Sea farms must wash their net pens every few weeks, or weed and mussels choke the flow of water to the fish. Divers are slow and limited by depth. The farms need a tethered underwater robot that drives over the net, washes it with high-pressure water and is steered from the workboat by its camera picture.

The maker is a small firm that builds and services equipment to order for single farms, about 40 of these robots a year. It has a general fabrication and machine shop, and the usual suppliers to the marine trade: foundries, forges, plastics and rubber moulders, laminators, platers, gear cutters, electronics assemblers and chandlers.

The robot works on floors and upright walls of netting, in salt water full of weed and loose twine, and must not cut the net. The boat's pump, supply and crane are already there. The crew need heading and depth while driving, and must be able to check for leaked water before a dive. Wearing parts are changed on the quay with hand tools.

| Need | Target or limit |
|---|---|
| Size, lifting eye raised | 950 long, 1,150 wide, 1,300 mm high at most |
| Mass in air | 180 kg at most |
| Weight in sea water | within 5 kg of neutral |
| Strip washed in one pass | at least 450 mm |
| Driving speed | 12 m/min |
| Press on the net, any attitude | at least 300 N |
| Depth | 30 m, IP68 |
| Water from the boat | 113 bar, 120 l/min |
| Hose end | G3/4 union, 60° cone; pull up to 1,000 N |
| Electricity from the boat | 24 V, 15 A, through 40 m of tether |
| Snatch on the lifting eye, water still aboard | 3,800 N |
| Camera tilt, set by hand | at least 8° either way |

**Design reasoning**

**Where the power is**

The boat gives 24 × 15 = 360 W of electricity, but 11.3 MPa × 0.002 m³/s = 22.6 kW of water. The robot is nearly weightless in the sea, so something must press it on an upright net with 300 N. Even an ideal ducted propeller of 450 mm needs about 200 W for that, and driving takes nearly all the electricity. An electric thruster is therefore out.

I let the wash water do it. Two nozzles on a disc point backward along its path, their recoil turns the disc, and a propeller on the same shaft throws water away from the net. There is no motor in the rotor.

**Sizing the rotor**

Two 3.0 mm nozzles pass 127 l/min at ideal speed, and less in practice, near the pump's 120. At 3.5 mm they would ask for 173.

The ideal recoil is 2 × 11.3 × 7.07 = 160 N a nozzle. Allowing a sixth for losses leaves 133 N. At 248 mm radius and 20° of tilt toward the net, the pair gives 2 × 133 × cos 20° × 0.248 = 62 N m at standstill, and pushes the robot off with 2 × 133 × sin 20° = 91 N. I estimate 380 rpm and 480 N from the propeller, so about 390 N is left to press.

The jets meet the net on a circle of about 515 mm. At 12 m/min the robot advances 32 mm a turn, so the two jets' strokes lie 16 mm apart. A skid ahead of each nozzle lifts the mesh over it.

**Four wheels around a disc**

The 575 mm disc fits between wheels whose inner faces are 623 mm apart. Two widths of 190 mm make 1,003 mm overall. Tracks would also fit, but their sprockets invite twine. Driving only one axle would use half the press for grip, so all four wheels drive.

With the press shared evenly and a friction of 1, a 350 mm wheel can use 390 / 4 × 0.175 = 17 N m. If a bagging net puts everything on one wheel, it is 68 N m. The gearmotors give 40 N m rated and 80 peak. Their 3,300 rpm through 250:1 is 13.2 rpm, and 12 m/min needs 10.9. The surplus covers the tether: rated torque at speed takes about 22.4 V on deck, and 4 × 3.6 × 22.4 / 24 = 13.4 A from the supply.

Each axle runs in two 6006 bearings set 70 mm apart, in a housing that reaches into the wheel. With 190 kg, water in the wheels included, standing on two of them, the outer bearing sees 932 × 148 / 70 = 1,970 N, which is light for it. A dog with play in the axle's fork passes torque but keeps side load off the gearhead. Two greased lip seals shut the wet end, and the hub's barrel laps over them against twine.

**Keeping 113 bar out of the dry hull**

The motors and the junction board need a dry hull. It holds some 55 litres, so a failed joint at 120 l/min would fill it in half a minute. The rotary joint therefore hangs in a square well open to the sea, and its feed pipe lies in a flooded tunnel.

Water enters between two equal seals. Each is pushed outward with 11.3 × π/4 × (40² − 30²) = 6.2 kN, which ends in a circlip of its own, not in a bearing. The rotor turns in two 6205 bearings, and the lower one carries the propeller's thrust, taken as 730 N for strength. Weep holes lead what passes the seals into the well.

The feed pipe plugs into O-ring sockets at both ends, so weld pull cannot strain it. The hose screws to a branch bolted on the tail, which takes its pull. The branch also feeds a 1.2 mm side jet: about 25 N on 0.29 m, or 7 N m, against the seal friction that drags the body round with the rotor.

**A hull for 3 bar**

The hull is 6.35 mm 5052 plate, folded and TIG welded. Across the middle, a strip spanning the 307 mm between the end bulkheads would see 0.3 × 307² / (2 × 6.35²) = 351 MPa, over the plate's yield. Two more bulkheads cut the bay to 108 mm and the stress to 43. The nose's front, 131 mm high between its folds, sees 64 MPa. Behind the last bulkhead the floor runs 154 mm, so two keelsons divide it into panels held on all four sides.

The frames and pad that take a spigot are bored before welding, with 0.6 mm of play, and seal by O-rings on their faces. Only the hull's top is milled after welding: the cover's land and the centre block, in one set-up. That keeps mast, swivel and cover true without machining the hull on every side.

**Lift, intake and the duct**

The float is the propeller's duct, with a 460 mm throat round a 450 mm propeller. At 40 a year a rotomoulded HDPE shell suits it. That asks for a 4 mm wall, draft and generous radii, and it cannot form a thin brim. The 12.7 mm brim is sheet, welded on, and all the float's bolts pass through it. Polyurethane foam props the shell.

Foam in the flooded wheels adds 8 litres each, low down. A cage of 6.35 mm stainless rod keeps the net out of the intake; its two posts, folded from 3 mm sheet, carry the float.

The lifting bail has arms of 15.9 mm rod. In a snatch of 3,800 N each arm pulls inward with 1,900 × 321 / 217 = 2,810 N, and the crossbar that props it lies 8 mm below the knee and 14.5 mm beside it, together 16.6 mm off. If the rod alone took that bending, it would see 2,810 × 16.6 / 393 = 119 MPa, and 17 more from its pull: 136 MPa, where 316 yields at 205. By the same sum an 11.1 mm rod would yield from about 2,040 N.

On an upright net with the nose up, the bail's weight in water would swing it open with about 6 N m. Two springs of 50 N, on a lever of 77 mm, keep it folded with 7.7 N m.

**Materials and making**

Most wet running parts are 316: shafts turned, with seal lands hard-chromed and polished; drums rolled and welded; both dishes of the disc spun on one mandrel. The propeller is investment cast, as its swept blades would mean long milling from solid. Aluminium hubs should be hard-anodised where they meet stainless drums, which isn't in the model yet; zinc anodes guard hubs, hull and posts. Gearmotors, bearings, seals, nozzles, sockets and camera are bought.

**Seeing and wiring**

The camera sits in the float's front notch, with a ball compass in its view; on a level floor the compass leans 54°, so its reading must be tried there and near the motors. A clamped yoke sets its tilt. A pressure sensor gives depth, and a small window in the nose shows leaked water.

Motor drivers and fuses stay on deck. Each motor has its own pair of tether cores, which end in a wet-mate socket on the top cover. All internal plugs sit on one board under that cover. The camera cable is tied to a cage rod and enters by a gland.

**Building and servicing it**

The hull is welded, its top milled, then painted. The swivel is built on its shaft from both ends and lowered into the well; then come feed pipe, branch and mast. Each wheel drive is built on its side plate and bolted in as a unit, with a cord drawing its lead to the hatch. Cage, float, propeller and disc follow, then camera and bail, and the wheels last.

On the quay, nozzles unscrew from open flats. A wheel comes off by one bolt behind a cap. The disc unscrews from below while a socket holds the propeller's hub. The swivel's pressure seals lie behind bearings pressed on its shaft; how to change them there with hand tools must still be worked out.

**Check against the brief**

- Size: met, 845 × 1,003 × 1,143 mm, over the compass at full tilt, hose nipple and raised eye.
- Mass: met, 151 kg.
- Weight in water: to be tested; I estimate 1 kg of lift.
- Strip: met in width, about 515 mm; whether strokes 16 mm apart wash it clean is to be tested.
- Speed: met at rated torque, 12 m/min.
- Press: to be tested; the 390 N rests on an estimated thrust.
- Depth and IP68: to be tested under pressure; 64 MPa in the nose, which has a weld across it, is hardly under the 65 that annealed 5052 is sure to bear, so the stress at the welds must be worked out first.
- Hose: end met, G3/4 with a 60° cone. A straight pull and the water's thrust put (1,000 + 3,550) / 4 = 1,140 N on each branch screw, under its 7,000 N of preload; the tail's plate and welds are still to be calculated.
- Water: to be tested; with the side jet the ideal flow is 138 l/min, so 120 l/min holds 113 bar only if the orifices pass no more than 87% of it. If they pass more, they must be smaller.
- Electricity: met, 13.4 A for driving at rated torque, held to 14.5 A in an overload by the drivers on deck, and 0.3 A for signals.
- Lifting snatch: to be tested; by my sum the bail's arms see 136 MPa at 3,800 N, below the 205 MPa at which they yield. Pivots, brackets and posts need the same sum. A robot could drop from a bad weld, so every bail must bear a proof load of 3,800 N before release.
- Camera tilt: met, 10° either way.
- Net left uncut: not shown; jets and skids must be run on the farm's netting before release.

Other trade-offs: grip, not torque, limits how much hose the robot can drag. The two rotor shafts are reamed together and must be replaced as a pair.

design.py (build123d, millimetres) builds the pieces and their assembly, and ends with product, the parts list, where each made piece names the folder of its shop programs. Its other words: bodies: what moves as one, the first standing still; joins: how the copies of a body hold; joints: a tree, each at 0 in the pose drawn; holds_by: the pair that keeps a setting, or hand, or load; stops: copies that meet at the end of a range; rolls: how it runs on the floor; springs: their two ends; cables: drawn only; order: each copy with the way it comes from, and how far; show: about six seconds of the product at work; along: threaded on before the wire is fixed; yearly: how many are made in a year; spec: the ratings, loads, sizes and flows of such a product; drives: what moves each axis; tools: tool points with their payload; tolerances: datums, sizes and fits that matter, by piece. Part 1 of 4:

FILE: design.py
"""Tethered fish-net cleaning robot: four driven wheels, and a jet-driven rotor of nozzle disc and propeller."""
import functools
import math
from collections import namedtuple

from build123d import *


# The nose points to -y, the robot's left is +x, and the rotor turns about the z axis.
UP, DOWN, LEFT, RIGHT, AFT, FORE = (0, 0, 1), (0, 0, -1), (1, 0, 0), (-1, 0, 0), (0, 1, 0), (0, -1, 0)

# Stock
T1, T2, T3, T5, T6, T8, T10, T13, T19 = 1.52, 1.9, 3.04, 4.76, 6.35, 7.94, 9.53, 12.7, 19.05
PIPE_38, PIPE_12, PIPE_1 = (17.2, 3.2), (21.3, 3.7), (33.7, 3.6)  # 3/8, 1/2 and 1 inch pipe: outside, wall
WELD_GAP, SLIP, PRESS, H7, LEAD = 0.3, 0.08, 0.02, 0.02, 0.5  # play of a let-in plate, play of a spigot, interference of a seat, oversize of a sliding seat, lead-in chamfer
PAD_PLAY = 0.6  # play of a spigot in a pad that is welded in after boring
LAND_STEP, CHROME = 0.06, 0.05  # a seal's land is so much under the bearing that passes over it, which is within h11; its size includes hard chrome of this thickness

# Threads: major diameter, pitch, tap drill
Thread = namedtuple("Thread", "d pitch drill")
M3, M4, M5, M6, M8, M10 = Thread(3, 0.5, 2.5), Thread(4, 0.7, 3.3), Thread(5, 0.8, 4.2), Thread(6, 1, 5), Thread(8, 1.25, 6.8), Thread(10, 1.5, 8.5)
M16, M16F, M20F, M24F = Thread(16, 2, 14), Thread(16, 1.5, 14.5), Thread(20, 1.5, 18.5), Thread(24, 1.5, 22.5)
G14, G38, G34 = Thread(13.16, 1.337, 11.8), Thread(16.66, 1.337, 15.5), Thread(26.44, 1.814, 24.6)  # ISO 228 pipe threads
CLEAR = {M3: 3.4, M4: 4.5, M5: 5.5, M6: 6.6, M8: 9, M10: 11, M16: 17}
COUNTERBORE = {M5: (9.2, 5.5), M6: (11, 6.5)}  # for a cap screw's head: across, deep
GROOVE = {2: (2.65, 1.55), 3: (4.15, 2.35), 4: (5.3, 3)}  # O-ring cord: width and depth of its groove

# Parallel keys, DIN 6885: width, height, depth in the shaft, depth in the bore
Key = namedtuple("Key", "w h seat way")
KEY_5, KEY_6, KEY_8 = Key(5, 5, 3, 2.3), Key(6, 6, 3.5, 2.8), Key(8, 7, 4, 3.3)

# Wheels
WHEEL_D, WHEEL_W, OVER_WHEELS, WHEELBASE = 350, 190, 1003, 460
AXLE_Y, AXLE_Z = WHEELBASE / 2, WHEEL_D / 2
TREAD_T, CROSSBAR_W = 5, 16
DRUM_R = WHEEL_D / 2 - TREAD_T
NUT_RING = (96, 144)  # inside and outside
CORE_D, CORE_PLAY, CORE_RECESS, CORE_POCKET = 250, 0.4, 20, (100, 98)  # the cores trim the robot to a slight lift in sea water
ACCESS_D, WHEEL_CAP_T = 38, 1.5  # a capped way for the socket that tightens the hub bolt
WHEEL_ANODE, WHEEL_ANODE_PCD, WHEEL_ANODES = (32, 8, 5), 132, 3  # across, thick, depth of the screw's recess
SCUPPERS, SCUPPER = 8, (40, 6)
CORNERS = {"front right": (-1, -1), "front left": (1, -1), "rear right": (-1, 1), "rear left": (1, 1)}
CROSSBAR_AFT = {"front right": -46, "front left": 140, "rear right": 10, "rear left": 200}  # degrees aft of the top

# Hull
SKIN, SKIN_R = T6, 10
FLOOR_Z, SEAM_Z, DECK_Z = 82, 143, 288
NOSE_Y, TAIL_Y, TOP_CHAMFER, LOW_CHAMFER = 318, 344, 45, 30
FRAME_X, SPONSON_X, SPONSON_Y = 215, 288, 160
SKIN_X = FRAME_X - T19
DECK_SEAM_W, DECK_SEAM_DEPTH = 1, 0.3
MIDDLE_BULKHEAD_Y, BULKHEAD_WINDOW, BULKHEAD_WINDOW_X, BULKHEAD_DIP, TUNNEL_WAY, LIMBER_D = 54, (130, 130), 110, (280, 120), 52, 20
KEELSON_X, KEELSON_FOOT, KEELSON_BACK, KEELSON_TOP = 41, 42, 285, 270
DRAIN_BOSS_L = 14
WINDOW_X, WINDOW_Z, WINDOW_PAD_D, WINDOW_D = -78, 192, 64, 26
BEZEL_W, BEZEL_T, BEZEL_PITCH, PANE_D, PANE_T, PANE_RING = 56, 11, 38, 42, 8, 32
EYE_X, EYE_Z, EYE_BOSS_D, EYE_BOSS_L = 176, 161, 22.225, 28
EYE = {M8: (20, 36, 13), M10: (25, 45, 17)}  # DIN 580: bore and outside of the ring, shank
GRAB_D, GRAB_LEAN = 12.7, 28  # the bar meets the rings this many degrees outboard of their middles
GAUGE_Z, GAUGE_PAD_D, GAUGE_D, GAUGE_T, GAUGE_PCD = 186, 92, 86, 10, 72
GAUGE_BOSS_D, GAUGE_BOSS_H, GAUGE_CAP_D, GAUGE_CAP_H, GAUGE_CAP_T, GAUGE_PORT_D, GAUGE_PORT_PCD = 40, 6, 48, 20, 4, 7, 26
PORT_D, PORT_L, GAUGE_RING = 36, 12, 44  # the spigot of the gauge flange and of the connector flanges
BLOCK = (182, 122, 34)
BLOCK_Z = DECK_Z + BLOCK[2]
ANODE, ANODE_PITCH, ANODE_Z = (180, 26, 12), 70, 307
WELL_W, WELL_WALL, TUNNEL_D, TUNNEL_WALL, TUNNEL_SUNK = 95.25, T5, 38.1, 3.2, 4
PEDESTAL_X, PEDESTAL_T, PEDESTAL_H, PEDESTAL_SCREWS, PEDESTAL_PLAY = 237, 15.88, 66, (22, 54), 0.8

# Top cover and junction board
COVER, COVER_T, COVER_ROUND, COVER_Y, COVER_EDGE, COVER_COUNT = (268, 224), 14, 6, 180, 9, (6, 5)
HATCH = (218, 174)
COVER_FRAME = (274, 222)
LAND_T, COVER_RING_OUT, COVER_CORD = 3, 6, 4  # the faced land under the cover, and the O-ring round the hatch
COVER_Z = DECK_Z + LAND_T
CONNECTORS, CONNECTOR_FLANGE_D, CONNECTOR_FLANGE_T, CONNECTOR_PCD = ((20, 232), (-63, 232)), 72, 10, 56
GLAND_AT = (-92, 118)
BOARD, BOARD_AT, BOARD_T, BOARD_HOLES, STANDOFF_L = (140, 76), (10, 140), 1.6, (130, 66), 10
BOARD_PLUGS = {"power": (0, -22), "front left": (56, 16), "rear left": (56, -16), "front right": (-56, 16), "rear right": (-56, -16), "depth": (-22, 30), "camera": (0, 30), "signal": (22, 30)}

# Wheel drive, measured outward along the axle from the face of the hull frame
PLATE_T, PLATE_SPIGOT_D, PLATE_SPIGOT_L, PLATE_IN, PLATE_LOW, PLATE_RING, PLATE_CORD = 11, 104, 11, 64, 71, 110, 4
PLATE_SCREWS = ((-53, 101), (36, 101), (76, 50), (70, -54), (-53, -59), (-53, 42))
MOTOR_D, GEARHEAD_D, GEARHEAD_L, MOTOR_L = 66, 72, 75, 177
MOTOR_PILOT_D, MOTOR_PCD, MOTOR_SHAFT_D, MOTOR_SHOULDER_D, MOTOR_SHAFT_END, MOTOR_KEY_L = 45, 60, 16, 20, 26, 30
SUPPLY_V, SUPPLY_A, MOTOR_PEAK_A = 24, 15, 7  # the supply on deck, and the limit of each motor's driver
DOG_D, DOG_START, DOG_FLATS, DOG_FLAT_L, DOG_PLAY, DOG_SCREW_Z, DOG_SCREW_L = 34, -5, 26, 14, 0.3, 3, 6
HOUSING_FLANGE_D, HOUSING_FLANGE_T, HOUSING_SINK, HOUSING_PCD, HOUSING_D, HOUSING_END, HOUSING_RING = 100, 8, 2, 88, 72, 138, 72
HOUSING_Z = PLATE_T - HOUSING_SINK
B6006, B6205 = (30, 55, 13, 38), (25, 52, 15, 33.6)  # bore, outside, width, outside of the inner ring
AXLE_SEAL, ROTOR_SEAL, GUARD_SEAL = (30, 62, 7), (25, 52, 7), (30, 42, 7)
AXLE_BEARINGS, AXLE_SEALS = (37, 107), (123, 130)
AXLE_START, AXLE_HEAD_D, AXLE_FORK_END, AXLE_COLLAR_D, AXLE_SHOULDER, AXLE_SEAT_D, AXLE_END = 12, 44, 27, 36, 140, 25, 174
AXLE_CLIP = (28.6, 36, 1.5)  # DIN 471, 30 mm: groove, outside, thickness
AXLE_KEY_L, AXLE_KEY_Z, AXLE_WAIST_D = 28, 157, 29.6
HUB_START, HUB_D, HUB_FLANGE_D, HUB_FLANGE_T, HUB_PCD, HUB_PILOT_D = 31, 92, 180, 10, 120, 88
HUB_WEB_END, HUB_BOSS_D = AXLE_SHOULDER + 16, 54
HUB_END, HUB_WASHER_D = AXLE_END + 1, 36
WHEEL_Z = OVER_WHEELS / 2 - WHEEL_W - FRAME_X

# Swivel, measured up and down from the middle of its water gallery
GALLERY_Z, GALLERY_D, GALLERY_HALF = 196, 36, 16
SWIVEL_D, SWIVEL_TOP_D, SWIVEL_COLLAR_D, COLLAR_SUNK, COLLAR_PROUD, COLLAR_PCD = 74, 76, 110, 10, 3, 94
SWIVEL_FOOT, SWIVEL_TOP, SWIVEL_SEAT_L = -98, BLOCK_Z + COLLAR_PROUD - GALLERY_Z, 16
DOWEL_D, DOWEL_L, DOWEL_AT = 5, 16, (0, COLLAR_PCD / 2)
WATER_SEAL = (30, 40, 8)
WEEP_START, WEEP_ROOM_D, WEEP_Z, WEEP_D, MAST_DRAIN_D = 30, 46, 38, 6, 4
BUSH_FLANGE, CARRIER_D, CARRIER_Z, CARRIER_RING_Z, GLAND_CLIP_Z, SWIVEL_BEARING = 45, 50, 51, 56, 63.5, 66
BORE_CLIP, BORE_CLIP_GROOVE, BEARING_FLOAT = (55, 45, 2), 2.15, 0.1  # DIN 472, 52 mm: groove, inside, thickness; the groove's width; the least gap between a bearing and its clip
WATERWAY_D, CROSS_HOLE_D, SHAFT_TOP, SHAFT_TOP_D, COUPLING_D, COUPLING_L, PIN_D, PINS = 16, 10, 162, 24, 19, 34, 6, ((137, LEFT), (151, AFT))
PORT_FACE, PORT_FACE_D, FEED_Y, RELIEF_W = 34, 26, 20, 4.15

# Inlet and counter-jet
INLET_PAD, INLET_SCREWS = (76, 48), (52, 26)
BRANCH_D, BRANCH_L, BRANCH_UNDER, RISER_OUT, RISER_SEAT = 76, 44, 26, 22, 33  # the branch sits outside the tail
SOCKET_D, SOCKET_L, BRANCH_BORE, BLEED_D = 20, 16, 14, 5  # the feed pipe's sockets
FEED_PLAY, FEED_FLOAT, FEED_RING, FEED_LAND, FEED_RAMP, FEED_NECK_D, FEED_NECK_L = 0.1, 3, 16.5, 0.8, 2.5, 18.6, 22
NIPPLE_L, HOSE_THREAD_L, HOSE_CONE_D = 26, 16, 22.9  # G3/4 with a 60 degree cone, ISO 8434-6
JET_Z, JET_ARM_L, JET_ARM_ANGLE, JET_TIP_ANGLE = 312, 166, 200, 45  # the arm passes behind the cover, not over its corner
PIPE_THREAD_L, PIPE_NUT, ELBOW_REACH = 11, (22, 6), 22

# Nozzle disc, measured from its middle plane
DISC_D, DISC_H, DISC_Z = 575, 37, 51.5
DISC_IN = DISC_H / 2 - T1
DISC_HUB_D, DISC_NECK_D, DISC_NECK_TOP, DISC_THREAD_TOP, DISC_SEAT, DISC_WELL, DISC_PCD, COPPER_T = 104, 42, 44.5, 26.5, 6.5, -8.5, 84, 1.5
DISC_BOSS_D, DISC_BOSS_FOOT, DISC_SOCKET, DISC_SOCKET_L, CHIP_ROOM = 36, -23.5, 17.1, 9, 1.5  # a socket for a 17 mm hexagon bit
DISC_CORE_PLAY, SPACER_ROOM_D = 4, 17
SPOKE_Z, SPOKE_SOCKET, SPOKE_SEAT_D = -3, 8, 17.5
NOZZLE_R, NOZZLE_POST_D, NOZZLE_FOOT_D, NOZZLE_FOOT, NOZZLE_Z, NOZZLE_SEAT, NOZZLE_TILT = 248, 40, 36, -41.5, -26, 13, 20
NOZZLE_FLATS, SOCKET_ROOM = 17, 13  # the nozzle's hexagon, and the room over its axis for a socket
PLUG_HOLE_D = 20
SKID, SKID_FLAT, SKID_TOE, SKID_SCREWS, SKID_FLOOR, SKID_START, SKID_TURN = (120, T19, 23), 40, 3, (18, 62), 7, 20, 18
SHAFT_FOOT = DISC_Z + DISC_SEAT + COPPER_T - GALLERY_Z

# Mast and propeller
MAST_FLANGE_D, MAST_FLANGE_T, MAST_PCD, MAST_TOP, RIB_H, RIB_R = 146, 11, 128, 584, 125, 52
MAST_Z = BLOCK_Z + MAST_FLANGE_T
MAST_BUSH_D, MAST_BUSH_L, MAST_BUSH_LIP, MAST_BUSH_PLAY, BARB = 28, 28, 4, 0.6, (0.35, 3)
PROP_SHAFT_D, PROP_SEAT_D, PROP_TAPER, PROP_TAPER_L, PROP_KEY_L, PROP_KEY_AT = 22.225, 22, 0.1, 56, 40, 25  # taper 1:10 as in ISO 4566, and the key's middle over its large end
PROP_HEX, PROP_HEX_L = 36, 10
PROP_D, PROP_PITCH, PROP_RAKE, PROP_HUB_D, PROP_HUB_L, PROP_Z = 450, 360, 0.08, 52, 76, 598
SKIRT_D, SKIRT_BORE, SKIRT_L, SKIRT_EDGE = 46, 37, 34, 2
BLADE = ((17, 33, -16, 9), (47, 25, -12, 8.7), (77, 18, -12, 8), (107, 11, -16, 7.2), (137, 4, -22, 6.4), (167, -3, -29, 5.6), (197, -10.5, -37, 4.8), (227, -18.5, -45.5, 4))  # radius, angles of the leading and trailing edge, thickness
BLADE_EDGE, BLADE_Z, BLADE_ROOT = 2, 42, 3

# Intake cage
ROD_D, ROD_BEND, HOOP_Z, HOOP_R, HOOP_SPLIT, HOOP_AHEAD, FRONT_RODS = 6.35, 15, 328, 262, 5, 40, 8
SIDE_R, SIDE_ANGLE, SIDE_STRAIGHT, SIDE_RODS = 240, 45, 13, (17, 31)
LINTEL_Z, LINTEL_Y, SHORT_ROD_X, FRONT_RAIL_ANGLE = 482, 262, 90, 124
SEAT_Z, SEAT_BORE = 550, 490
POST_X, POST_W, POST_LEG, POST_R, POST_FOOT_Z, POST_WINDOW = 252, 132, 24, 4, 298, (92, 154, 12)
GUSSET = (74, 40)
POST_ANODE, POST_ANODE_Z = (26, 30, 6), 450
BRACKET_Y, BRACKET_H = -55, 80

# Float
FLOAT_Z = SEAT_Z + T3
FLOAT_H, FLOAT_R, FLOAT_STRAIGHT, FLOAT_DRAFT, FLOAT_CROWN, FLOAT_HEEL, FLOAT_WALL, FOAM_GAP = 780 - FLOAT_Z, 275, 170, 2, 24, 10, 4, 0.2
BRIM_T, BRIM_R, BRIM_X, BRIM_CORNER, BRIM_ROUND = T13, 300, 304, (142, 45), 5
THROAT_R, THROAT_Z, MOUTH_R, LIP_R, LIP_ROUND = 230, 40, 243, 233, 8
NOTCH_W, NOTCH_Y, NOTCH_ROUND = 130, 285, 8
SIDE_BOLT, END_BOLT, SLEEVE_D = (289, 142), (32, 358), 12.7
FILL_AT, FLOAT_PLUG_D = ((130, 270), (-130, -270)), 25  # one hole to pour by and one to vent
CABLE_AT, CABLE_HOLE_D, CABLE_D = (34, -308), 14, 7.5
TIE_HEIGHTS, TIE_BAND, CLIP_Y, CLIP_Z, CLIP_REACH = (470, 380), (4.8, 1.2), -35, 312, 13
BRIM_Z = FLOAT_Z + BRIM_T

# Lifting bail, measured along its legs from the pivot, and square to their plane
PIVOT_Y, PIVOT_Z, BAIL_LEAN, BAIL_D, BAIL_BEND = -45, 584, 50, 15.875, 24.5  # to bear a snatch of twice the robot's weight with its drums still full
PIVOT_LUG, PIVOT_LUG_R, PIVOT_D, BAIL_EYE_BORE, BAIL_EYE_D, BAIL_EYE_L = (44, 60), 13, 12, 12.2, 32, 14  # the arm starts beyond the pivot lug's round top
SHOULDER_L, SHOULDER_THREAD_L, SHOULDER_HEAD = 16, 16, (18, 9, 6)  # ISO 7379: across, high, key; the eyes float along the shoulders, to take up the scatter of bail and cage
BAR_D, BAR_OFF, GRIP_D, GRIP_X, GRIP_L, GRIP_TAPER = 22.225, 14.5, 32, 155, 146, 46
GRIP_PIN_D, GRIP_PIN_L, GRIP_PIN_AT = 4, 30, 50
RING_D, RING_CORD, RING_OUT, KNEE_OUT = 78, 13, 225, 8  # to bear twice the wet robot's weight
BAIL_LUG, LUG_FOOT, LUG_NOTCH, HOOK_BACK = (60, 45), (34, 12), -6, 20
SPRING_D, SPRING_WIRE, SPRING_COILS, SPRING_FREE, HOOK_L = 23, 2.4, 51, 124.8, 14  # lengths are those of the coils, without hooks, to hold the wet bail folded
SPRING_TENSION = 12  # newtons, wound in

# Camera, measured back along its axis from its front face, and square to it
CAMERA_AT, CAMERA_DIP, CAMERA_D, CAMERA_L, CAMERA_BORE, CAMERA_PCD = (-380, 742), 54, 62, 120, 48, 55
CAMERA_PORT, CAMERA_VIEW_D, CAMERA_WEB, CAMERA_CAP_T, CAMERA_NECK = (44, 10), 36, 6, 10, (40, 36)
SADDLE_AT, SADDLE_L, SADDLE_EAR, SADDLE_W, SADDLE_DEPTH, SADDLE_GAP, SADDLE_WALL = 14, 44, (47, 9), 48, 56, 2, 4
SADDLE_BORE = CAMERA_D + 0.04
TILT_AT, TILT_DROP, TILT_PIN, TILT_PIN_D, TILT_PIN_L, TILT_RANGE = 30, 46, 18, 6, 55, 10
TONGUE, TONGUE_TIP_W, TONGUE_SCREW_AT, COMPASS_AT, COMPASS_PITCH, COMPASS_D = (44, 100), 34, 39, -82, 20, 34
STAND_BASE, STAND_BASE_Y, STAND_Y, STAND_D, YOKE_Z, YOKE_W, YOKE_VENT = (116, 86), -337, -314, 19.05, 688, 40, 8
GUARD_D, GUARD_X, GUARD_BEND, GUARD_BOW_Z, GUARD_BOW, GUARD_BAR_Z = 5, 53, 14, 648, 34, 846
GUARD_SHAPE = ((-374, 0), (-392, 70), (-404, 296), (-338, 326), (-308, 0))  # y, and height over the base
STAND_Z = BRIM_Z + T5


# ---------------------------------------------------------------- Sketches and holes that many pieces share

Bore = namedtuple("Bore", "at along d depth thread length flat fit sink", defaults=(None, 0, False, False, 0))


def tapped(at, along, thread, length, through=False):
    """A tapped hole; a blind one is drilled two pitches deeper than its thread."""
    return Bore(at, along, thread.drill, length + (0 if through else 2 * thread.pitch), thread, length)


def polar(r, angle):
    return r * math.cos(math.radians(angle)), r * math.sin(math.radians(angle))


def circle_of(pcd, count, start=0):
    return [polar(pcd / 2, start + 360 * k / count) for k in range(count)]


def grid_of(w, h):
    return [(sx * w / 2, sy * h / 2) for sx, sy in ((1, 1), (-1, 1), (-1, -1), (1, -1))]


def chamfered(points):
    """The corners of a turned section (radius, z); a third number breaks that corner."""
    out = []
    for before, (r, z, *size), after in zip(points[-1:] + points, points, points[1:] + points[:1]):
        for other in (before, after) if size else ():
            step = size[0] / math.dist((r, z), other[:2])
            out.append((r + (other[0] - r) * step, z + (other[1] - z) * step))
        out += [] if size else [(r, z)]
    return out


def outline(points, plane=Plane.XY):
    """A polygon; a third number rounds that corner."""
    with BuildSketch(plane) as sketch:
        Polygon(*[p[:2] for p in points], align=None)
        for x, y, radius in (p for p in points if len(p) == 3):
            fillet(sketch.vertices().sort_by_distance((x, y, 0))[0], radius)
    return sketch.sketch


def section(points):
    return outline(chamfered(points), Plane.XZ)


def tube_section(inside, outside, z0, z1, lead=0):
    edge = (lead,) if lead else ()
    return [(inside / 2, z0), (outside / 2, z0, *edge), (outside / 2, z1, *edge), (inside / 2, z1)]


def ring_groove(r, z, cord):
    """The corners of an O-ring groove in an outside diameter, in rising z."""
    width, depth = GROOVE[cord]
    return [(r, z - width / 2), (r - depth, z - width / 2), (r - depth, z + width / 2), (r, z + width / 2)]


def face_groove(ring, cord, z, way):
    """The section of an O-ring groove in the face at z, sunk the given way."""
    width, depth = GROOVE[cord]
    return section(tube_section(ring + cord - width, ring + cord + width, z, z + way * depth))


def folded(points, t, r, plane):
    """The section of a sheet whose outer face runs anticlockwise through the points."""
    spots = [Vector(*p) for p in points]
    normals = [Vector(a.Y - b.Y, b.X - a.X).normalized() for a, b in zip(spots, spots[1:])]
    inner = [p + (m + n) * (t / (1 + m.dot(n))) for p, m, n in zip(spots, normals[:1] + normals, normals + normals[-1:])]
    side = lambda line, radius: [(p.X, p.Y, radius) if 0 < k < len(line) - 1 else (p.X, p.Y) for k, p in enumerate(line)]
    return outline(side(spots, r + t) + side(inner, r)[::-1], plane)


def drillings(bores):
    """The metal that drills and taps take out, threads at their major diameter."""
    tools = []
    for b in bores:
        point = 0 if b.flat else b.d / 2 / math.tan(math.radians(59))
        mouth = [(b.thread.d / 2, 0), (b.thread.d / 2, b.length), (b.d / 2, b.length)] if b.thread else [(b.d / 2 + b.sink, 0), (b.d / 2, b.sink)]
        corners = list(dict.fromkeys([(0, 0), *mouth, (b.d / 2, b.depth), (0, b.depth + point)]))
        tools.append(Plane(b.at, z_dir=b.along) * Solid.revolve(section(corners).face(), 360, Axis.Z))
    return tools


def rod_section(path, d):
    with BuildSketch(Plane(path @ 0, z_dir=path % 0)) as sketch:
        Circle(d / 2)
    return sketch.sketch


def turned(points, bores=()):
    with BuildPart() as part:
        revolve(section(points), Axis.Z)
        if bores:
            add(drillings(bores), mode=Mode.SUBTRACT)
    return part.part


def bent_rod(path, d):
    with BuildPart() as part:
        sweep(rod_section(path, d), path)
    return part.part


def plate(sketch, t, bores=()):
    with BuildPart() as part:
        extrude(sketch, t)
        if bores:
            add(drillings(bores), mode=Mode.SUBTRACT)
    return part.part


def disc(d, hole=0, holes=(), hole_d=0):
    with BuildSketch() as sketch:
        Circle(d / 2)
        if hole:
            Circle(hole / 2, mode=Mode.SUBTRACT)
        if holes:
            with Locations(*holes):
                Circle(hole_d / 2, mode=Mode.SUBTRACT)
    return sketch.sketch


def keyway(d, key, z):
    """The section of a keyway in a bore, toward +x."""
    return outline([(0, -key.w / 2), (d / 2 + key.way, -key.w / 2), (d / 2 + key.way, key.w / 2), (0, key.w / 2)], Plane.XY.offset(z))


def keyseat(d, key, length, z):
    """The floor of a round-ended keyseat in a shaft, toward +x."""
    with BuildSketch(Plane((d / 2 - key.seat, 0, z), x_dir=UP, z_dir=LEFT)) as sketch:
        SlotOverall(length, key.w)
    return sketch.sketch


def beside_flats(flats, z):
    """The section of what a cutter takes off a round, to leave two flats that face along y."""
    with BuildSketch(Plane.XY.offset(z)) as sketch:
        with GridLocations(0, 2 * flats, 1, 2):
            Rectangle(2 * flats, flats)
    return sketch.sketch


def hexagon(flats, z=0):
    with BuildSketch(Plane.XY.offset(z)) as sketch:
        RegularPolygon(flats / 2, 6, major_radius=False)
    return sketch.sketch


def facing(at, way, x_dir=None):
    """A place whose z axis points the given way."""
    return Plane(at, x_dir=x_dir, z_dir=way).location


# ---------------------------------------------------------------- Hull: 5052 plate, folded, welded watertight and painted; dry at 30 m
# Only its top is milled after welding, with the hull lying on its floor. The pads in its sides and ends are bored loose and only tapped after welding:
# their spigots have play, and they seal on their faces, by O-rings that are squeezed further than the welds pull them.

DECK_LINE = [(TAIL_Y, SEAM_Z), (TAIL_Y, DECK_Z - TOP_CHAMFER), (TAIL_Y - TOP_CHAMFER, DECK_Z), (TOP_CHAMFER - NOSE_Y, DECK_Z), (-NOSE_Y, DECK_Z - TOP_CHAMFER), (-NOSE_Y, SEAM_Z)]
FLOOR_LINE = [(-NOSE_Y, SEAM_Z), (-NOSE_Y, FLOOR_Z + LOW_CHAMFER), (LOW_CHAMFER - NOSE_Y, FLOOR_Z), (TAIL_Y - LOW_CHAMFER, FLOOR_Z), (TAIL_Y, FLOOR_Z + LOW_CHAMFER), (TAIL_Y, SEAM_Z)]
SPONSON_LINE = [(-SPONSON_X, DECK_Z - SKIN), (-SPONSON_X, FLOOR_Z), (SPONSON_X, FLOOR_Z), (SPONSON_X, DECK_Z - SKIN)]
COVER_SCREWS = [((COVER[0] - 2 * COVER_EDGE) * (i / (COVER_COUNT[0] - 1) - 0.5), (COVER[1] - 2 * COVER_EDGE) * (j / (COVER_COUNT[1] - 1) - 0.5))
                for i in range(COVER_COUNT[0]) for j in range(COVER_COUNT[1]) if i in (0, COVER_COUNT[0] - 1) or j in (0, COVER_COUNT[1] - 1)]
DECK_BORES = [Bore((x, COVER_Y + y, DECK_Z), DOWN, CLEAR[M6], SKIN) for x, y in COVER_SCREWS]
DECK_HOLE_D, PAD_ROUND, HATCH_ROUND = SWIVEL_TOP_D + 8, 10, 15
DECK_SEAMS = [(-SPONSON_Y, -SKIN_X, SKIN_X), (SPONSON_Y, -SKIN_X, -COVER[0] / 2), (SPONSON_Y, COVER[0] / 2, SKIN_X)]  # y, from x, to x
DRAIN_AT, DRAIN_WAY = (0, LOW_CHAMFER / 2 - NOSE_Y, FLOOR_Z + LOW_CHAMFER / 2), Vector(0, -1, -1).normalized()
FLOOR_BORES = [Bore(DRAIN_AT, tuple(-DRAIN_WAY), round(EYE_BOSS_D + WELD_GAP, 1), SKIN)]


def make_deck():
    """The deck, with the chamfers and faces of nose and tail folded down. The seams across it, in line with the sponsons' ends, are engraved in one plate"""
    with BuildPart() as part:
        extrude(folded(DECK_LINE, SKIN, SKIN_R, Plane.YZ), SKIN_X, both=True)
        with BuildSketch(Plane.XY.offset(DECK_Z)):
            Rectangle(2 * SPONSON_X, 2 * SPONSON_Y)
        extrude(amount=-SKIN)
        with BuildSketch(Plane.XY.offset(DECK_Z)):
            Circle(DECK_HOLE_D / 2)
            with Locations((0, COVER_Y)):
                RectangleRounded(*HATCH, HATCH_ROUND)
        extrude(amount=-SKIN, mode=Mode.SUBTRACT)
        with BuildSketch(Plane.XZ.offset(NOSE_Y), Plane.XZ.offset(SKIN - TAIL_Y)):
            with Locations((EYE_X, EYE_Z), (-EYE_X, EYE_Z)):
                Circle((EYE_BOSS_D + WELD_GAP) / 2)
        extrude(amount=-SKIN, mode=Mode.SUBTRACT)
        with BuildSketch(Plane.XZ.offset(NOSE_Y)):
            with Locations((WINDOW_X, WINDOW_Z)):
                Circle((WINDOW_PAD_D + WELD_GAP) / 2)
        extrude(amount=-SKIN, mode=Mode.SUBTRACT)
        with BuildSketch(Plane.XZ.offset(-TAIL_Y)):
            with Locations((0, GALLERY_Z)):
                RectangleRounded(INLET_PAD[0] + WELD_GAP, INLET_PAD[1] + WELD_GAP, PAD_ROUND)
        extrude(amount=SKIN, mode=Mode.SUBTRACT)
        with BuildSketch(Plane.XY.offset(DECK_Z)):
            for y, start, end in DECK_SEAMS:
                with Locations((start, y)):
                    Rectangle(end - start, DECK_SEAM_W, align=(Align.MIN, Align.CENTER))
        extrude(amount=-DECK_SEAM_DEPTH, mode=Mode.SUBTRACT)
        add(drillings(DECK_BORES), mode=Mode.SUBTRACT)
    return part.part


def make_floor():
    """The floor, with the lower chamfers and both sponson walls folded up."""
    with BuildPart() as part:
        extrude(folded(FLOOR_LINE, SKIN, SKIN_R, Plane.YZ), SKIN_X, both=True)
        extrude(folded(SPONSON_LINE, SKIN, SKIN_R, Plane.XZ), SPONSON_Y, both=True)
        with BuildSketch(Plane.XY.offset(FLOOR_Z)):
            Rectangle(WELL_W + WELD_GAP, WELL_W + WELD_GAP)
        extrude(amount=SKIN, mode=Mode.SUBTRACT)
        with BuildSketch(Plane.YZ.offset(-SPONSON_X)):
            with Locations((0, GAUGE_Z)):
                Circle((GAUGE_PAD_D + WELD_GAP) / 2)
        extrude(amount=SKIN, mode=Mode.SUBTRACT)
        add(drillings(FLOOR_BORES), mode=Mode.SUBTRACT)
    return part.part


def bulkhead_sketch(rear):
    """Bulkheads prop deck, floor and sponson walls against the sea; the first and last shut the sponsons. Limber holes let leaked water reach the drain"""
    half, high = SPONSON_X - SKIN - WELD_GAP / 2, DECK_Z - FLOOR_Z - 2 * SKIN
    with BuildSketch() as sketch:
        add(outline([(-half, 0, SKIN_R + 1), (half, 0, SKIN_R + 1), (half, high), (-half, high)]))
        with GridLocations(2 * BULKHEAD_WINDOW_X, 0, 2, 1):
            Circle(LIMBER_D / 2, mode=Mode.SUBTRACT)
        if rear:
            with Locations((0, high)):
                RectangleRounded(BULKHEAD_DIP[0], 2 * BULKHEAD_DIP[1], 25, mode=Mode.SUBTRACT)
        else:
            with Locations((BULKHEAD_WINDOW_X, high / 2), (-BULKHEAD_WINDOW_X, high / 2)):
                RectangleRounded(*BULKHEAD_WINDOW, 25, mode=Mode.SUBTRACT)
            with Locations((0, high)):
                RectangleRounded(TUNNEL_WAY, 2 * (DECK_Z - SKIN - GALLERY_Z) + TUNNEL_WAY, 20, mode=Mode.SUBTRACT)
    return sketch.sketch


def make_bulkhead():
    return plate(bulkhead_sketch(rear=False), SKIN)


def make_rear_bulkhead():
    return plate(bulkhead_sketch(rear=True), SKIN)


def keelson_sketch():
    """Stiffens the floor under a rear motor, and the tail against the hose's pull"""
    floor, tail, inset = FLOOR_Z + SKIN, TAIL_Y - SKIN, SKIN * math.tan(math.radians(22.5))
    low, high, foot, r = FLOOR_Z + LOW_CHAMFER + inset, DECK_Z - TOP_CHAMFER - inset, FLOOR_Z + SKIN + KEELSON_FOOT, SKIN_R + 1
    tip = tail - (KEELSON_TOP - high)
    with BuildSketch() as sketch:
        add(outline([(SPONSON_Y, floor), (tail - (low - floor), floor, r), (tail, low, r), (tail, high, r), (tip, KEELSON_TOP), (KEELSON_BACK, KEELSON_TOP - (tip - KEELSON_BACK), r), (KEELSON_BACK, foot, 25), (SPONSON_Y, foot)]))
        with Locations((SPONSON_Y + LIMBER_D, floor)):
            Circle(LIMBER_D / 2, mode=Mode.SUBTRACT)
    return sketch.sketch


def make_keelson():
    return plate(keelson_sketch(), SKIN)


def frame_sketch(end_y, hand):
    """A corner frame has the hull's own section, about the axle; hand -1 is the mirror image."""
    back, end, low, top, r = SPONSON_Y - AXLE_Y, end_y - AXLE_Y, FLOOR_Z - AXLE_Z, DECK_Z - AXLE_Z, SKIN_R + SKIN
    with BuildSketch() as sketch:
        add(outline([(back, low), (end - LOW_CHAMFER, low, r), (end, low + LOW_CHAMFER, r), (end, top - TOP_CHAMFER, r), (end - TOP_CHAMFER, top, r), (back, top)]))
        if hand < 0:
            mirror(about=Plane.YZ, mode=Mode.REPLACE)
    return sketch.sketch


def frame_bores(hand):
    return [tapped((hand * u, v, T19), DOWN, M6, 12) for u, v in PLATE_SCREWS]


def seat_section(d, z0, z1):
    """A machined bore with a lead-in at its upper mouth."""
    return section([(0, z0), (d / 2, z0), (d / 2, z1 - 1), (d / 2 + 1, z1), (0, z1)])


def hull_pad(sketch, bore, bores=(), t=T19):
    """A thick plate that is welded into the hull; its blind threads are cut after welding."""
    with BuildPart() as part:
        extrude(sketch, t)
        revolve(seat_section(bore, 0, t), Axis.Z, mode=Mode.SUBTRACT)
        if bores:
            add(drillings(bores), mode=Mode.SUBTRACT)
    return part.part


def make_front_right_frame():
    return hull_pad(frame_sketch(NOSE_Y, 1), PLATE_SPIGOT_D, frame_bores(1))


def make_front_left_frame():
    return hull_pad(frame_sketch(NOSE_Y, -1), PLATE_SPIGOT_D, frame_bores(-1))


def make_rear_right_frame():
    return hull_pad(frame_sketch(TAIL_Y, -1), PLATE_SPIGOT_D, frame_bores(-1))


def make_rear_left_frame():
    return hull_pad(frame_sketch(TAIL_Y, 1), PLATE_SPIGOT_D, frame_bores(1))


def rounded(w, h, r, opening=None, holes=(), hole_d=0):
    with BuildSketch() as sketch:
        RectangleRounded(w, h, r)
        if opening:
            RectangleRounded(*opening, mode=Mode.SUBTRACT)
        if holes:
            with Locations(*holes):
                Circle(hole_d / 2, mode=Mode.SUBTRACT)
    return sketch.sketch


COVER_FRAME_BORES = [tapped((x, y, T19), DOWN, M6, 13.5) for x, y in COVER_SCREWS]
LAND_BORES = [Bore((x, y, LAND_T), DOWN, CLEAR[M6], LAND_T) for x, y in COVER_SCREWS]
INLET_PAD_BORES = [tapped((x, y, T19), DOWN, M6, 13) for x, y in grid_of(*INLET_SCREWS)]
WINDOW_PAD_BORES = [tapped((x, y, T19), DOWN, M5, 11) for x, y in grid_of(BEZEL_PITCH, BEZEL_PITCH)]
GAUGE_PAD_BORES = [tapped((x, y, T19), DOWN, M5, 12) for x, y in circle_of(GAUGE_PCD, 6)]


def cover_frame_sketch():
    return rounded(*COVER_FRAME, 6, (*HATCH, HATCH_ROUND))


def make_cover_frame():
    """The doubler under the hatch is seal-welded round both its edges, and its threads are blind, so that no screw leaks."""
    return plate(cover_frame_sketch(), T19, COVER_FRAME_BORES)


def land_sketch():
    return rounded(*COVER, COVER_ROUND, (*HATCH, HATCH_ROUND))


def make_cover_land():
    """Seal-welded on the deck round both its edges, and faced after all welding, so that the cover's O-ring has a flat seat"""
    return plate(land_sketch(), LAND_T, LAND_BORES)


WELL_H, TUNNEL_Y, TUNNEL_HOLE_D = DECK_Z - SKIN - FLOOR_Z, WELL_W / 2 - WELL_WALL, TUNNEL_D + WELD_GAP
TUNNEL_L = TAIL_Y - TUNNEL_SUNK - TUNNEL_Y


def make_well():
    """A shaft from deck to floor, open to the sea below. The swivel hangs in it, so that its weep, and any leak of the 113 bar line, stay outside the dry hull"""
    with BuildPart() as part:
        with BuildSketch():
            Rectangle(WELL_W, WELL_W)
            Rectangle(WELL_W - 2 * WELL_WALL, WELL_W - 2 * WELL_WALL, mode=Mode.SUBTRACT)
        extrude(amount=WELL_H)
        with BuildSketch(Plane.XZ.offset(-WELL_W / 2)):
            with Locations((0, GALLERY_Z - FLOOR_Z)):
                Circle(TUNNEL_HOLE_D / 2)
        extrude(amount=WELL_WALL, mode=Mode.SUBTRACT)
    return part.part


def make_tunnel():
    """The feed pipe's flooded way from the tail to the well"""
    return turned(tube_section(TUNNEL_D - 2 * TUNNEL_WALL, TUNNEL_D, 0, TUNNEL_L))


def inlet_pad_sketch():
    return rounded(*INLET_PAD, PAD_ROUND, holes=[(0, 0)], hole_d=TUNNEL_HOLE_D)


def make_inlet_pad():
    return plate(inlet_pad_sketch(), T19, INLET_PAD_BORES)


def make_gauge_pad():
    with BuildPart() as part:
        add(hull_pad(disc(GAUGE_PAD_D), PORT_D, GAUGE_PAD_BORES))
        revolve(face_groove(GAUGE_RING, 3, T19, -1), Axis.Z, mode=Mode.SUBTRACT)
    return part.part


def make_window_pad():
    with BuildPart() as part:
        extrude(disc(WINDOW_PAD_D, WINDOW_D), T19)
        revolve(face_groove(PANE_RING, 3, T19, -1), Axis.Z, mode=Mode.SUBTRACT)
        add(drillings(WINDOW_PAD_BORES), mode=Mode.SUBTRACT)
    return part.part


MAST_SCREWS = circle_of(MAST_PCD, 4, 45)
BLOCK_BORES = [tapped((x, y, BLOCK[2]), DOWN, M8, 18) for x, y in MAST_SCREWS]
COLLAR_SCREWS = circle_of(COLLAR_PCD, 6)
POCKET_BORES = [*[tapped((x, y, BLOCK[2] - COLLAR_SUNK), DOWN, M6, 15.5) for x, y in COLLAR_SCREWS], Bore((*DOWEL_AT, BLOCK[2] - COLLAR_SUNK), DOWN, DOWEL_D, DOWEL_L / 2)]
ANODE_BORES = [tapped((k * ANODE_PITCH, -BLOCK[1] / 2, ANODE_Z - DECK_Z), AFT, M6, 11) for k in (-1, 0, 1)]
CLIP_BORES = [tapped((-BLOCK[0] / 2, CLIP_Y, CLIP_Z - DECK_Z), LEFT, M5, 12)]


def block_sketch():
    return rounded(*BLOCK[:2], 4)


def make_centre_block():
    """Six screws draw the swivel's collar into its pocket, and a dowel aims the port at the tunnel. The mast stands on its top, which is faced with pocket and seat after welding; the anode sits in front."""
    with BuildPart() as part:
        extrude(block_sketch(), BLOCK[2])
        revolve(seat_section(SWIVEL_TOP_D, 0, BLOCK[2] - COLLAR_SUNK), Axis.Z, mode=Mode.SUBTRACT)
        with BuildSketch(Plane.XY.offset(BLOCK[2])):
            Circle(SWIVEL_COLLAR_D / 2 + LEAD)
        extrude(amount=-COLLAR_SUNK, mode=Mode.SUBTRACT)
        add(drillings([*BLOCK_BORES, *POCKET_BORES, *ANODE_BORES, *CLIP_BORES]), mode=Mode.SUBTRACT)
    return part.part


PEDESTAL_W = POST_W - 2 * T3 - PEDESTAL_PLAY
PEDESTAL_BORES = [tapped((side * PEDESTAL_W / 2, z - PEDESTAL_H / 2, PEDESTAL_T / 2), (-side, 0, 0), M6, 15) for side in (1, -1) for z in PEDESTAL_SCREWS]
EYE_BOSS, DRAIN_BOSS = tube_section(0, EYE_BOSS_D, -EYE_BOSS_L, 0), tube_section(0, EYE_BOSS_D, -DRAIN_BOSS_L, 0)
EYE_BOSS_BORES, DRAIN_BOSS_BORES = [tapped((0, 0, 0), DOWN, M10, 20)], [tapped((0, 0, 0), DOWN, G14, DRAIN_BOSS_L, through=True)]
EYE_R = EYE[M10][1] / 2
GRAB_HALF, GRAB_OUT = EYE_X - polar(EYE_R, GRAB_LEAN)[0], EYE_R + polar(EYE_R, GRAB_LEAN)[1]


def pedestal_sketch():
    return outline(grid_of(PEDESTAL_W, PEDESTAL_H))


def make_pedestal():
    return plate(pedestal_sketch(), PEDESTAL_T, PEDESTAL_BORES)


def make_eye_boss():
    return turned(EYE_BOSS, EYE_BOSS_BORES)


def make_drain_boss():
    """Its turned outer face is the seat of the plug's seal, as on a G1/4 port to ISO 1179; it is welded from inside the hull."""
    return turned(DRAIN_BOSS, DRAIN_BOSS_BORES)


def make_grab_bar():
    """Lies along x; its mitres meet the rings of two eye bolts, and +y is outboard."""
    with BuildPart() as part:
        Cylinder(GRAB_D / 2, 2 * GRAB_HALF + GRAB_D, rotation=(0, 90, 0))
        for side in (1, -1):
            split(bisect_by=Plane((side * GRAB_HALF, 0, 0), z_dir=(*polar(1, 90 + side * (90 - GRAB_LEAN)), 0)))
    return part.part


# ---------------------------------------------------------------- Cover, window and depth gauge

on_cover = lambda x, y: (x, y - COVER_Y)
BOARD_SCREWS = grid_of(*BOARD_HOLES)
CONNECTOR_SCREWS = circle_of(CONNECTOR_PCD, 6, 30)
COVER_TOP_BORES = [tapped((*on_cover(cx + x, cy + y), COVER_T), DOWN, M5, 8) for cx, cy in CONNECTORS for x, y in CONNECTOR_SCREWS] + [tapped((*on_cover(*GLAND_AT), COVER_T), DOWN, M16F, COVER_T, through=True)]
COVER_TOP_BORES += [Bore((x, y, COVER_T), DOWN, CLEAR[M6], COVER_T) for x, y in COVER_SCREWS]
COVER_UNDER_BORES = [tapped((*on_cover(BOARD_AT[0] + x, BOARD_AT[1] + y), 0), UP, M3, 7.5) for x, y in BOARD_SCREWS]


def round_hatch(out):
    """The sizes of an outline that lies so far outside the hatch."""
    return HATCH[0] + 2 * out, HATCH[1] + 2 * out, HATCH_ROUND + out


def make_cover():
    """Its faced underside is screwed hard on to the land, and squeezes the O-ring in its groove by 1 mm."""
    width, depth = GROOVE[COVER_CORD]
    with BuildPart() as part:
        extrude(rounded(*COVER, COVER_ROUND), COVER_T)
        extrude(rounded(*round_hatch(COVER_RING_OUT + width / 2), round_hatch(COVER_RING_OUT - width / 2)), depth, mode=Mode.SUBTRACT)
        for x, y in CONNECTORS:
            revolve(Pos(*on_cover(x, y)) * seat_section(PORT_D, 0, COVER_T), Axis((*on_cover(x, y), 0), UP), mode=Mode.SUBTRACT)
        add(drillings(COVER_TOP_BORES + COVER_UNDER_BORES), mode=Mode.SUBTRACT)
    return part.part


def sealed_spigot(d, length):
    """The outside of a spigot under z = 0, with the groove for a 2 mm O-ring."""
    r = (d - SLIP) / 2
    return [(r, -length, 1), *ring_groove(r, -length / 2, 2), (r, 0)]


CONNECTOR_FLANGE = [(0, -PORT_L), *sealed_spigot(PORT_D, PORT_L), (CONNECTOR_FLANGE_D / 2, 0, LEAD), (CONNECTOR_FLANGE_D / 2, CONNECTOR_FLANGE_T, 1), (0, CONNECTOR_FLANGE_T)]
CONNECTOR_FLANGE_BORES = [tapped((0, 0, CONNECTOR_FLANGE_T), DOWN, M20F, CONNECTOR_FLANGE_T + PORT_L, through=True), *[Bore((x, y, CONNECTOR_FLANGE_T), DOWN, CLEAR[M5], CONNECTOR_FLANGE_T) for x, y in CONNECTOR_SCREWS]]
GAUGE_SEAT, GAUGE_SCREWS = GAUGE_T - GAUGE_CAP_T, circle_of(GAUGE_PCD, 6)
GAUGE_FLANGE = [(0, -PORT_L), ((PORT_D - PAD_PLAY) / 2, -PORT_L, 1), ((PORT_D - PAD_PLAY) / 2, 0), (GAUGE_D / 2, 0, LEAD), (GAUGE_D / 2, GAUGE_SEAT, LEAD), (GAUGE_BOSS_D / 2 - 0.1, GAUGE_SEAT), (GAUGE_BOSS_D / 2 - 0.1, GAUGE_SEAT + GAUGE_BOSS_H, 1), (0, GAUGE_SEAT + GAUGE_BOSS_H)]
GAUGE_FLANGE_BORES = [tapped((0, 0, -PORT_L), UP, G14, 15)._replace(depth=PORT_L + GAUGE_SEAT + GAUGE_BOSS_H), *[Bore((x, y, GAUGE_SEAT), DOWN, CLEAR[M5], GAUGE_SEAT) for x, y in GAUGE_SCREWS]]

GAUGE_CAP = [(GAUGE_BOSS_D / 2, 0, LEAD), (GAUGE_D / 2, 0), (GAUGE_D / 2, GAUGE_CAP_T, 1), (GAUGE_CAP_D / 2, GAUGE_CAP_T), (GAUGE_CAP_D / 2, GAUGE_CAP_H, 1), (0, GAUGE_CAP_H),
             (0, GAUGE_CAP_H - GAUGE_CAP_T), (GAUGE_BOSS_D / 2, GAUGE_CAP_H - GAUGE_CAP_T)]
GAUGE_CAP_BORES = [Bore((x, y, GAUGE_CAP_H), DOWN, GAUGE_PORT_D, GAUGE_CAP_T) for x, y in [(0, 0), *circle_of(GAUGE_PORT_PCD, 6, 30)]] + [Bore((x, y, GAUGE_CAP_T), DOWN, CLEAR[M5], GAUGE_CAP_T) for x, y in GAUGE_SCREWS]
BEZEL_BORES = [Bore((x, y, 0), UP, CLEAR[M5], BEZEL_T) for x, y in grid_of(BEZEL_PITCH, BEZEL_PITCH)]
PANE, PANE_ROOM = tube_section(0, PANE_D, 0, PANE_T), PANE_D + 1


def make_connector_flange():
    return turned(CONNECTOR_FLANGE, CONNECTOR_FLANGE_BORES)


def make_gauge_flange():
    """The pressure sensor screws into its G1/4 port from the dry side."""
    return turned(GAUGE_FLANGE, GAUGE_FLANGE_BORES)


def make_gauge_cap():
    """A pierced hat over the sensor's port; the flange's screws hold its brim."""
    return turned(GAUGE_CAP, GAUGE_CAP_BORES)


def bezel_sketch():
    return rounded(BEZEL_W, BEZEL_W, 5)


def make_bezel():
    with BuildPart() as part:
        extrude(bezel_sketch(), BEZEL_T)
        extrude(disc(WINDOW_D), BEZEL_T, mode=Mode.SUBTRACT)
        extrude(disc(PANE_ROOM), PANE_T, mode=Mode.SUBTRACT)
        add(drillings(BEZEL_BORES), mode=Mode.SUBTRACT)
    return part.part


def make_pane():
    """Faced to the depth of the bezel's pocket, which sets the squeeze of its O-ring."""
    return turned(PANE)


def make_junction_board():
    return plate(rounded(*BOARD, 3, holes=BOARD_SCREWS, hole_d=3.2), BOARD_T)


# ---------------------------------------------------------------- Wheel drive

MOTOR_SCREWS, HOUSING_SCREWS, WHEEL_BOLTS = circle_of(MOTOR_PCD, 4, 45), circle_of(HOUSING_PCD, 6), circle_of(HUB_PCD, 6)


def side_plate_sketch(hand):
    end, top, nib = NOSE_Y - AXLE_Y, DECK_Z - AXLE_Z, PLATE_LOW + FLOOR_Z + LOW_CHAMFER - AXLE_Z
    with BuildSketch() as sketch:
        add(outline([(-PLATE_IN, -PLATE_LOW, 6), (end - nib, -PLATE_LOW, 10), (end, nib - PLATE_LOW, 10), (end, top - TOP_CHAMFER, 16), (end - TOP_CHAMFER, top, 16), (-PLATE_IN, top, 6)]))
        if hand < 0:
            mirror(about=Plane.YZ, mode=Mode.REPLACE)
    return sketch.sketch


def side_plate_bores(hand):
    return ([Bore((hand * u, v, PLATE_T), DOWN, CLEAR[M6], PLATE_T) for u, v in PLATE_SCREWS]
            + [Bore((x, y, HOUSING_Z), DOWN, CLEAR[M5], HOUSING_Z + PLATE_SPIGOT_L) for x, y in MOTOR_SCREWS]
            + [Bore((x, y, HOUSING_Z), DOWN, *COUNTERBORE[M5], flat=True) for x, y in MOTOR_SCREWS]
            + [tapped((x, y, HOUSING_Z), DOWN, M5, 10) for x, y in HOUSING_SCREWS])


def side_plate(hand):
    """Centres the gearmotor inside and the axle housing outside, and seals on the hull frame."""
    with BuildPart() as part:
        extrude(side_plate_sketch(hand), PLATE_T)
        revolve(section([(0, 0), (0, -PLATE_SPIGOT_L), ((PLATE_SPIGOT_D - PAD_PLAY) / 2, -PLATE_SPIGOT_L, 1), ((PLATE_SPIGOT_D - PAD_PLAY) / 2, 0)]), Axis.Z)
        with BuildSketch(Plane.XY.offset(PLATE_T)):
            Circle(HOUSING_FLANGE_D / 2)
        extrude(amount=-HOUSING_SINK, mode=Mode.SUBTRACT)
        Hole(MOTOR_PILOT_D / 2)
        revolve(face_groove(PLATE_RING, PLATE_CORD, 0, 1), Axis.Z, mode=Mode.SUBTRACT)
        revolve(face_groove(HOUSING_RING, 2, HOUSING_Z, -1), Axis.Z, mode=Mode.SUBTRACT)
        add(drillings(side_plate_bores(hand)), mode=Mode.SUBTRACT)
    return part.part


def make_side_plate_a():
    return side_plate(1)


def make_side_plate_b():
    return side_plate(-1)


AXLE_CLIP_Z, AXLE_SEAT_R = AXLE_BEARINGS[1] + B6006[2], (B6006[1] - PRESS) / 2
AXLE_HOUSING = [(B6006[1] / 2 + LEAD, HOUSING_Z, LEAD), ((HOUSING_FLANGE_D - SLIP) / 2, HOUSING_Z, LEAD), ((HOUSING_FLANGE_D - SLIP) / 2, HOUSING_Z + HOUSING_FLANGE_T, LEAD), (HOUSING_D / 2, HOUSING_Z + HOUSING_FLANGE_T),
                (HOUSING_D / 2, HOUSING_END, 1), (AXLE_SEAL[1] / 2, HOUSING_END, 1), (AXLE_SEAL[1] / 2, AXLE_SEALS[0]), (AXLE_SEAT_R, AXLE_SEALS[0], LEAD), (AXLE_SEAT_R, AXLE_BEARINGS[1]),
                (B6006[1] / 2 - 3, AXLE_BEARINGS[1]), (B6006[1] / 2 - 3, AXLE_BEARINGS[0] + B6006[2]), (AXLE_SEAT_R, AXLE_BEARINGS[0] + B6006[2]),
                (AXLE_SEAT_R, AXLE_BEARINGS[0] - 1), (B6006[1] / 2 + LEAD, AXLE_BEARINGS[0] - 3)]
AXLE_HOUSING_BORES = [Bore((x, y, HOUSING_Z), UP, CLEAR[M5], HOUSING_FLANGE_T) for x, y in HOUSING_SCREWS]
AXLE_R, JOURNAL_R = B6006[0] / 2 + 0.005, B6205[0] / 2 + 0.005  # k5
AXLE_LAND_R, AXLE_LAND_START, AXLE_WAIST = (AXLE_SEAL[0] - LAND_STEP) / 2, AXLE_CLIP_Z + AXLE_CLIP[2] + 0.1, (AXLE_BEARINGS[0] + B6006[2] + 1, AXLE_BEARINGS[1] - 1)
AXLE = [(0, AXLE_START), (AXLE_HEAD_D / 2, AXLE_START, LEAD), (AXLE_HEAD_D / 2, AXLE_BEARINGS[0] - 2, LEAD), (AXLE_COLLAR_D / 2, AXLE_BEARINGS[0] - 2), (AXLE_COLLAR_D / 2, AXLE_BEARINGS[0]), (AXLE_R, AXLE_BEARINGS[0]),
        (AXLE_R, AXLE_WAIST[0]), (AXLE_WAIST_D / 2, AXLE_WAIST[0]), (AXLE_WAIST_D / 2, AXLE_WAIST[1]), (AXLE_R, AXLE_WAIST[1]),
        (AXLE_R, AXLE_CLIP_Z), (AXLE_CLIP[0] / 2, AXLE_CLIP_Z), (AXLE_CLIP[0] / 2, AXLE_LAND_START), (AXLE_LAND_R, AXLE_LAND_START),
        (AXLE_LAND_R, AXLE_SHOULDER - 2), (AXLE_LAND_R - 0.6, AXLE_SHOULDER), (AXLE_SEAT_D / 2 - 0.015, AXLE_SHOULDER), (AXLE_SEAT_D / 2 - 0.015, AXLE_END, 1), (0, AXLE_END)]
DOG_END, DOG_BORE, MOTOR_KEY_TOP = DOG_START + MOTOR_KEY_L, MOTOR_SHAFT_D + H7, MOTOR_SHAFT_D / 2 + KEY_5.h - KEY_5.seat
DRIVE_DOG = [(DOG_BORE / 2, DOG_START, LEAD), (DOG_D / 2, DOG_START, LEAD), (DOG_D / 2, DOG_END, 1), (DOG_BORE / 2, DOG_END)]
DOG_BORES = [tapped((DOG_D / 2, 0, DOG_SCREW_Z), RIGHT, M5, (DOG_D - MOTOR_SHAFT_D) / 2, through=True)]
AXLE_BORES = [tapped((0, 0, AXLE_END), DOWN, M10, 20)]
HUB = [(HOUSING_D / 2 + 1, HUB_START, 1), (HUB_D / 2, HUB_START, 1), (HUB_D / 2, WHEEL_Z - HUB_FLANGE_T), (HUB_FLANGE_D / 2, WHEEL_Z - HUB_FLANGE_T, 2), (HUB_FLANGE_D / 2, WHEEL_Z, LEAD), (HUB_PILOT_D / 2 - 0.2, WHEEL_Z),
       (HUB_PILOT_D / 2 - 0.2, HUB_WEB_END, 1), (HUB_BOSS_D / 2, HUB_WEB_END), (HUB_BOSS_D / 2, HUB_END, 1), (AXLE_SEAT_D / 2, HUB_END), (AXLE_SEAT_D / 2, AXLE_SHOULDER, 0.3), (HOUSING_D / 2 + 1, AXLE_SHOULDER)]
WHEEL_ANODE_SCREWS = circle_of(WHEEL_ANODE_PCD, WHEEL_ANODES, 90)
HUB_BORES = [Bore((x, y, WHEEL_Z), DOWN, CLEAR[M8], HUB_FLANGE_T) for x, y in WHEEL_BOLTS] + [tapped((x, y, WHEEL_Z), DOWN, M5, HUB_FLANGE_T, through=True) for x, y in WHEEL_ANODE_SCREWS]


def make_axle_housing():
    """Reaches into the wheel, so that its two 6006 bearings stand 70 apart; two lip seals, greased between, shut the wet end."""
    return turned(AXLE_HOUSING, AXLE_HOUSING_BORES)


def make_axle():
    """Its fork takes the drive dog. The seals' land is ground under size, hard-chromed up to size and polished; the bearings pass over it without touching."""
    with BuildPart() as part:
        revolve(section(AXLE), Axis.Z)
        with BuildSketch(Plane.XY.offset(AXLE_START)):
            Rectangle(2 * AXLE_HEAD_D, DOG_FLATS + DOG_PLAY)
        extrude(amount=AXLE_FORK_END - AXLE_START, mode=Mode.SUBTRACT)
        extrude(keyseat(AXLE_SEAT_D, KEY_8, AXLE_KEY_L, AXLE_KEY_Z), KEY_8.h, mode=Mode.SUBTRACT)
        add(drillings(AXLE_BORES), mode=Mode.SUBTRACT)
    return part.part


def make_drive_dog():
    """Slides by hand over the gearmotor's keyed shaft, up to its shoulder, and a set screw on the key keeps it there.
    Its flats lie in the axle's fork with play, and pass on torque but no side load"""
    with BuildPart() as part:
        revolve(section(DRIVE_DOG), Axis.Z)
        extrude(keyway(MOTOR_SHAFT_D, KEY_5, DOG_START), MOTOR_KEY_L, mode=Mode.SUBTRACT)
        extrude(beside_flats(DOG_FLATS, DOG_END), -DOG_FLAT_L, mode=Mode.SUBTRACT)
        add(drillings(DOG_BORES), mode=Mode.SUBTRACT)
    return part.part


def make_wheel_hub():
    """Its barrel laps over the axle housing and keeps twine off the seals. Three zinc discs on its flange, in the open sea between the bolts, guard it against the stainless drum;
    their screws make the contact, in bare threads."""
    with BuildPart() as part:
        revolve(section(HUB), Axis.Z)
        extrude(keyway(AXLE_SEAT_D, KEY_8, AXLE_SHOULDER), HUB_END - AXLE_SHOULDER, mode=Mode.SUBTRACT)
        add(drillings(HUB_BORES), mode=Mode.SUBTRACT)
    return part.part


def hub_washer_sketch():
    return disc(HUB_WASHER_D, CLEAR[M10])


def make_hub_washer():
    return plate(hub_washer_sketch(), T6)


# ---------------------------------------------------------------- Wheel: a welded stainless drum round a foam core that gives lift

DRUM_END_D = 2 * (DRUM_R - T1) - WELD_GAP
NUT_RING_BORES = [tapped((x, y, 0), UP, M8, T10, through=True) for x, y in WHEEL_BOLTS]
OUTER_END_Z = WHEEL_W - WHEEL_CAP_T - T2
CORE_BORE, CORE_END = NUT_RING[1] + 2 * CORE_PLAY, OUTER_END_Z - CORE_PLAY
WHEEL_CORE = [(ACCESS_D / 2 + 1, CORE_POCKET[1]), (CORE_POCKET[0] / 2, CORE_POCKET[1]), (CORE_POCKET[0] / 2, CORE_RECESS), (CORE_BORE / 2, CORE_RECESS), (CORE_BORE / 2, T3, 2),
              (CORE_D / 2, T3, 2), (CORE_D / 2, CORE_END, 2), (ACCESS_D / 2 + 1, CORE_END)]
TREAD_GAP = 2 * math.degrees(math.asin((CROSSBAR_W / 2 + 0.5) / DRUM_R))


def make_drum():
    return turned(tube_section(2 * (DRUM_R - T1), 2 * DRUM_R, 0, WHEEL_W))


def inner_end_sketch():
    """The drum floods and drains through the scuppers in this end's rim."""
    with BuildSketch() as sketch:
        add(disc(DRUM_END_D, HUB_PILOT_D, WHEEL_BOLTS, CLEAR[M8]))
        with PolarLocations(DRUM_END_D / 2, SCUPPERS, 180 / SCUPPERS):
            RectangleRounded(2 * SCUPPER[1], SCUPPER[0], 2, mode=Mode.SUBTRACT)
    return sketch.sketch


def make_drum_inner_end():
    return plate(inner_end_sketch(), T3)


def make_drum_outer_end():
    return plate(disc(DRUM_END_D, ACCESS_D), T2)


def make_nut_ring():
    return plate(disc(NUT_RING[1], NUT_RING[0]), T10, NUT_RING_BORES)


def crossbar_sketch():
    return rounded(CROSSBAR_W, WHEEL_W, 1)
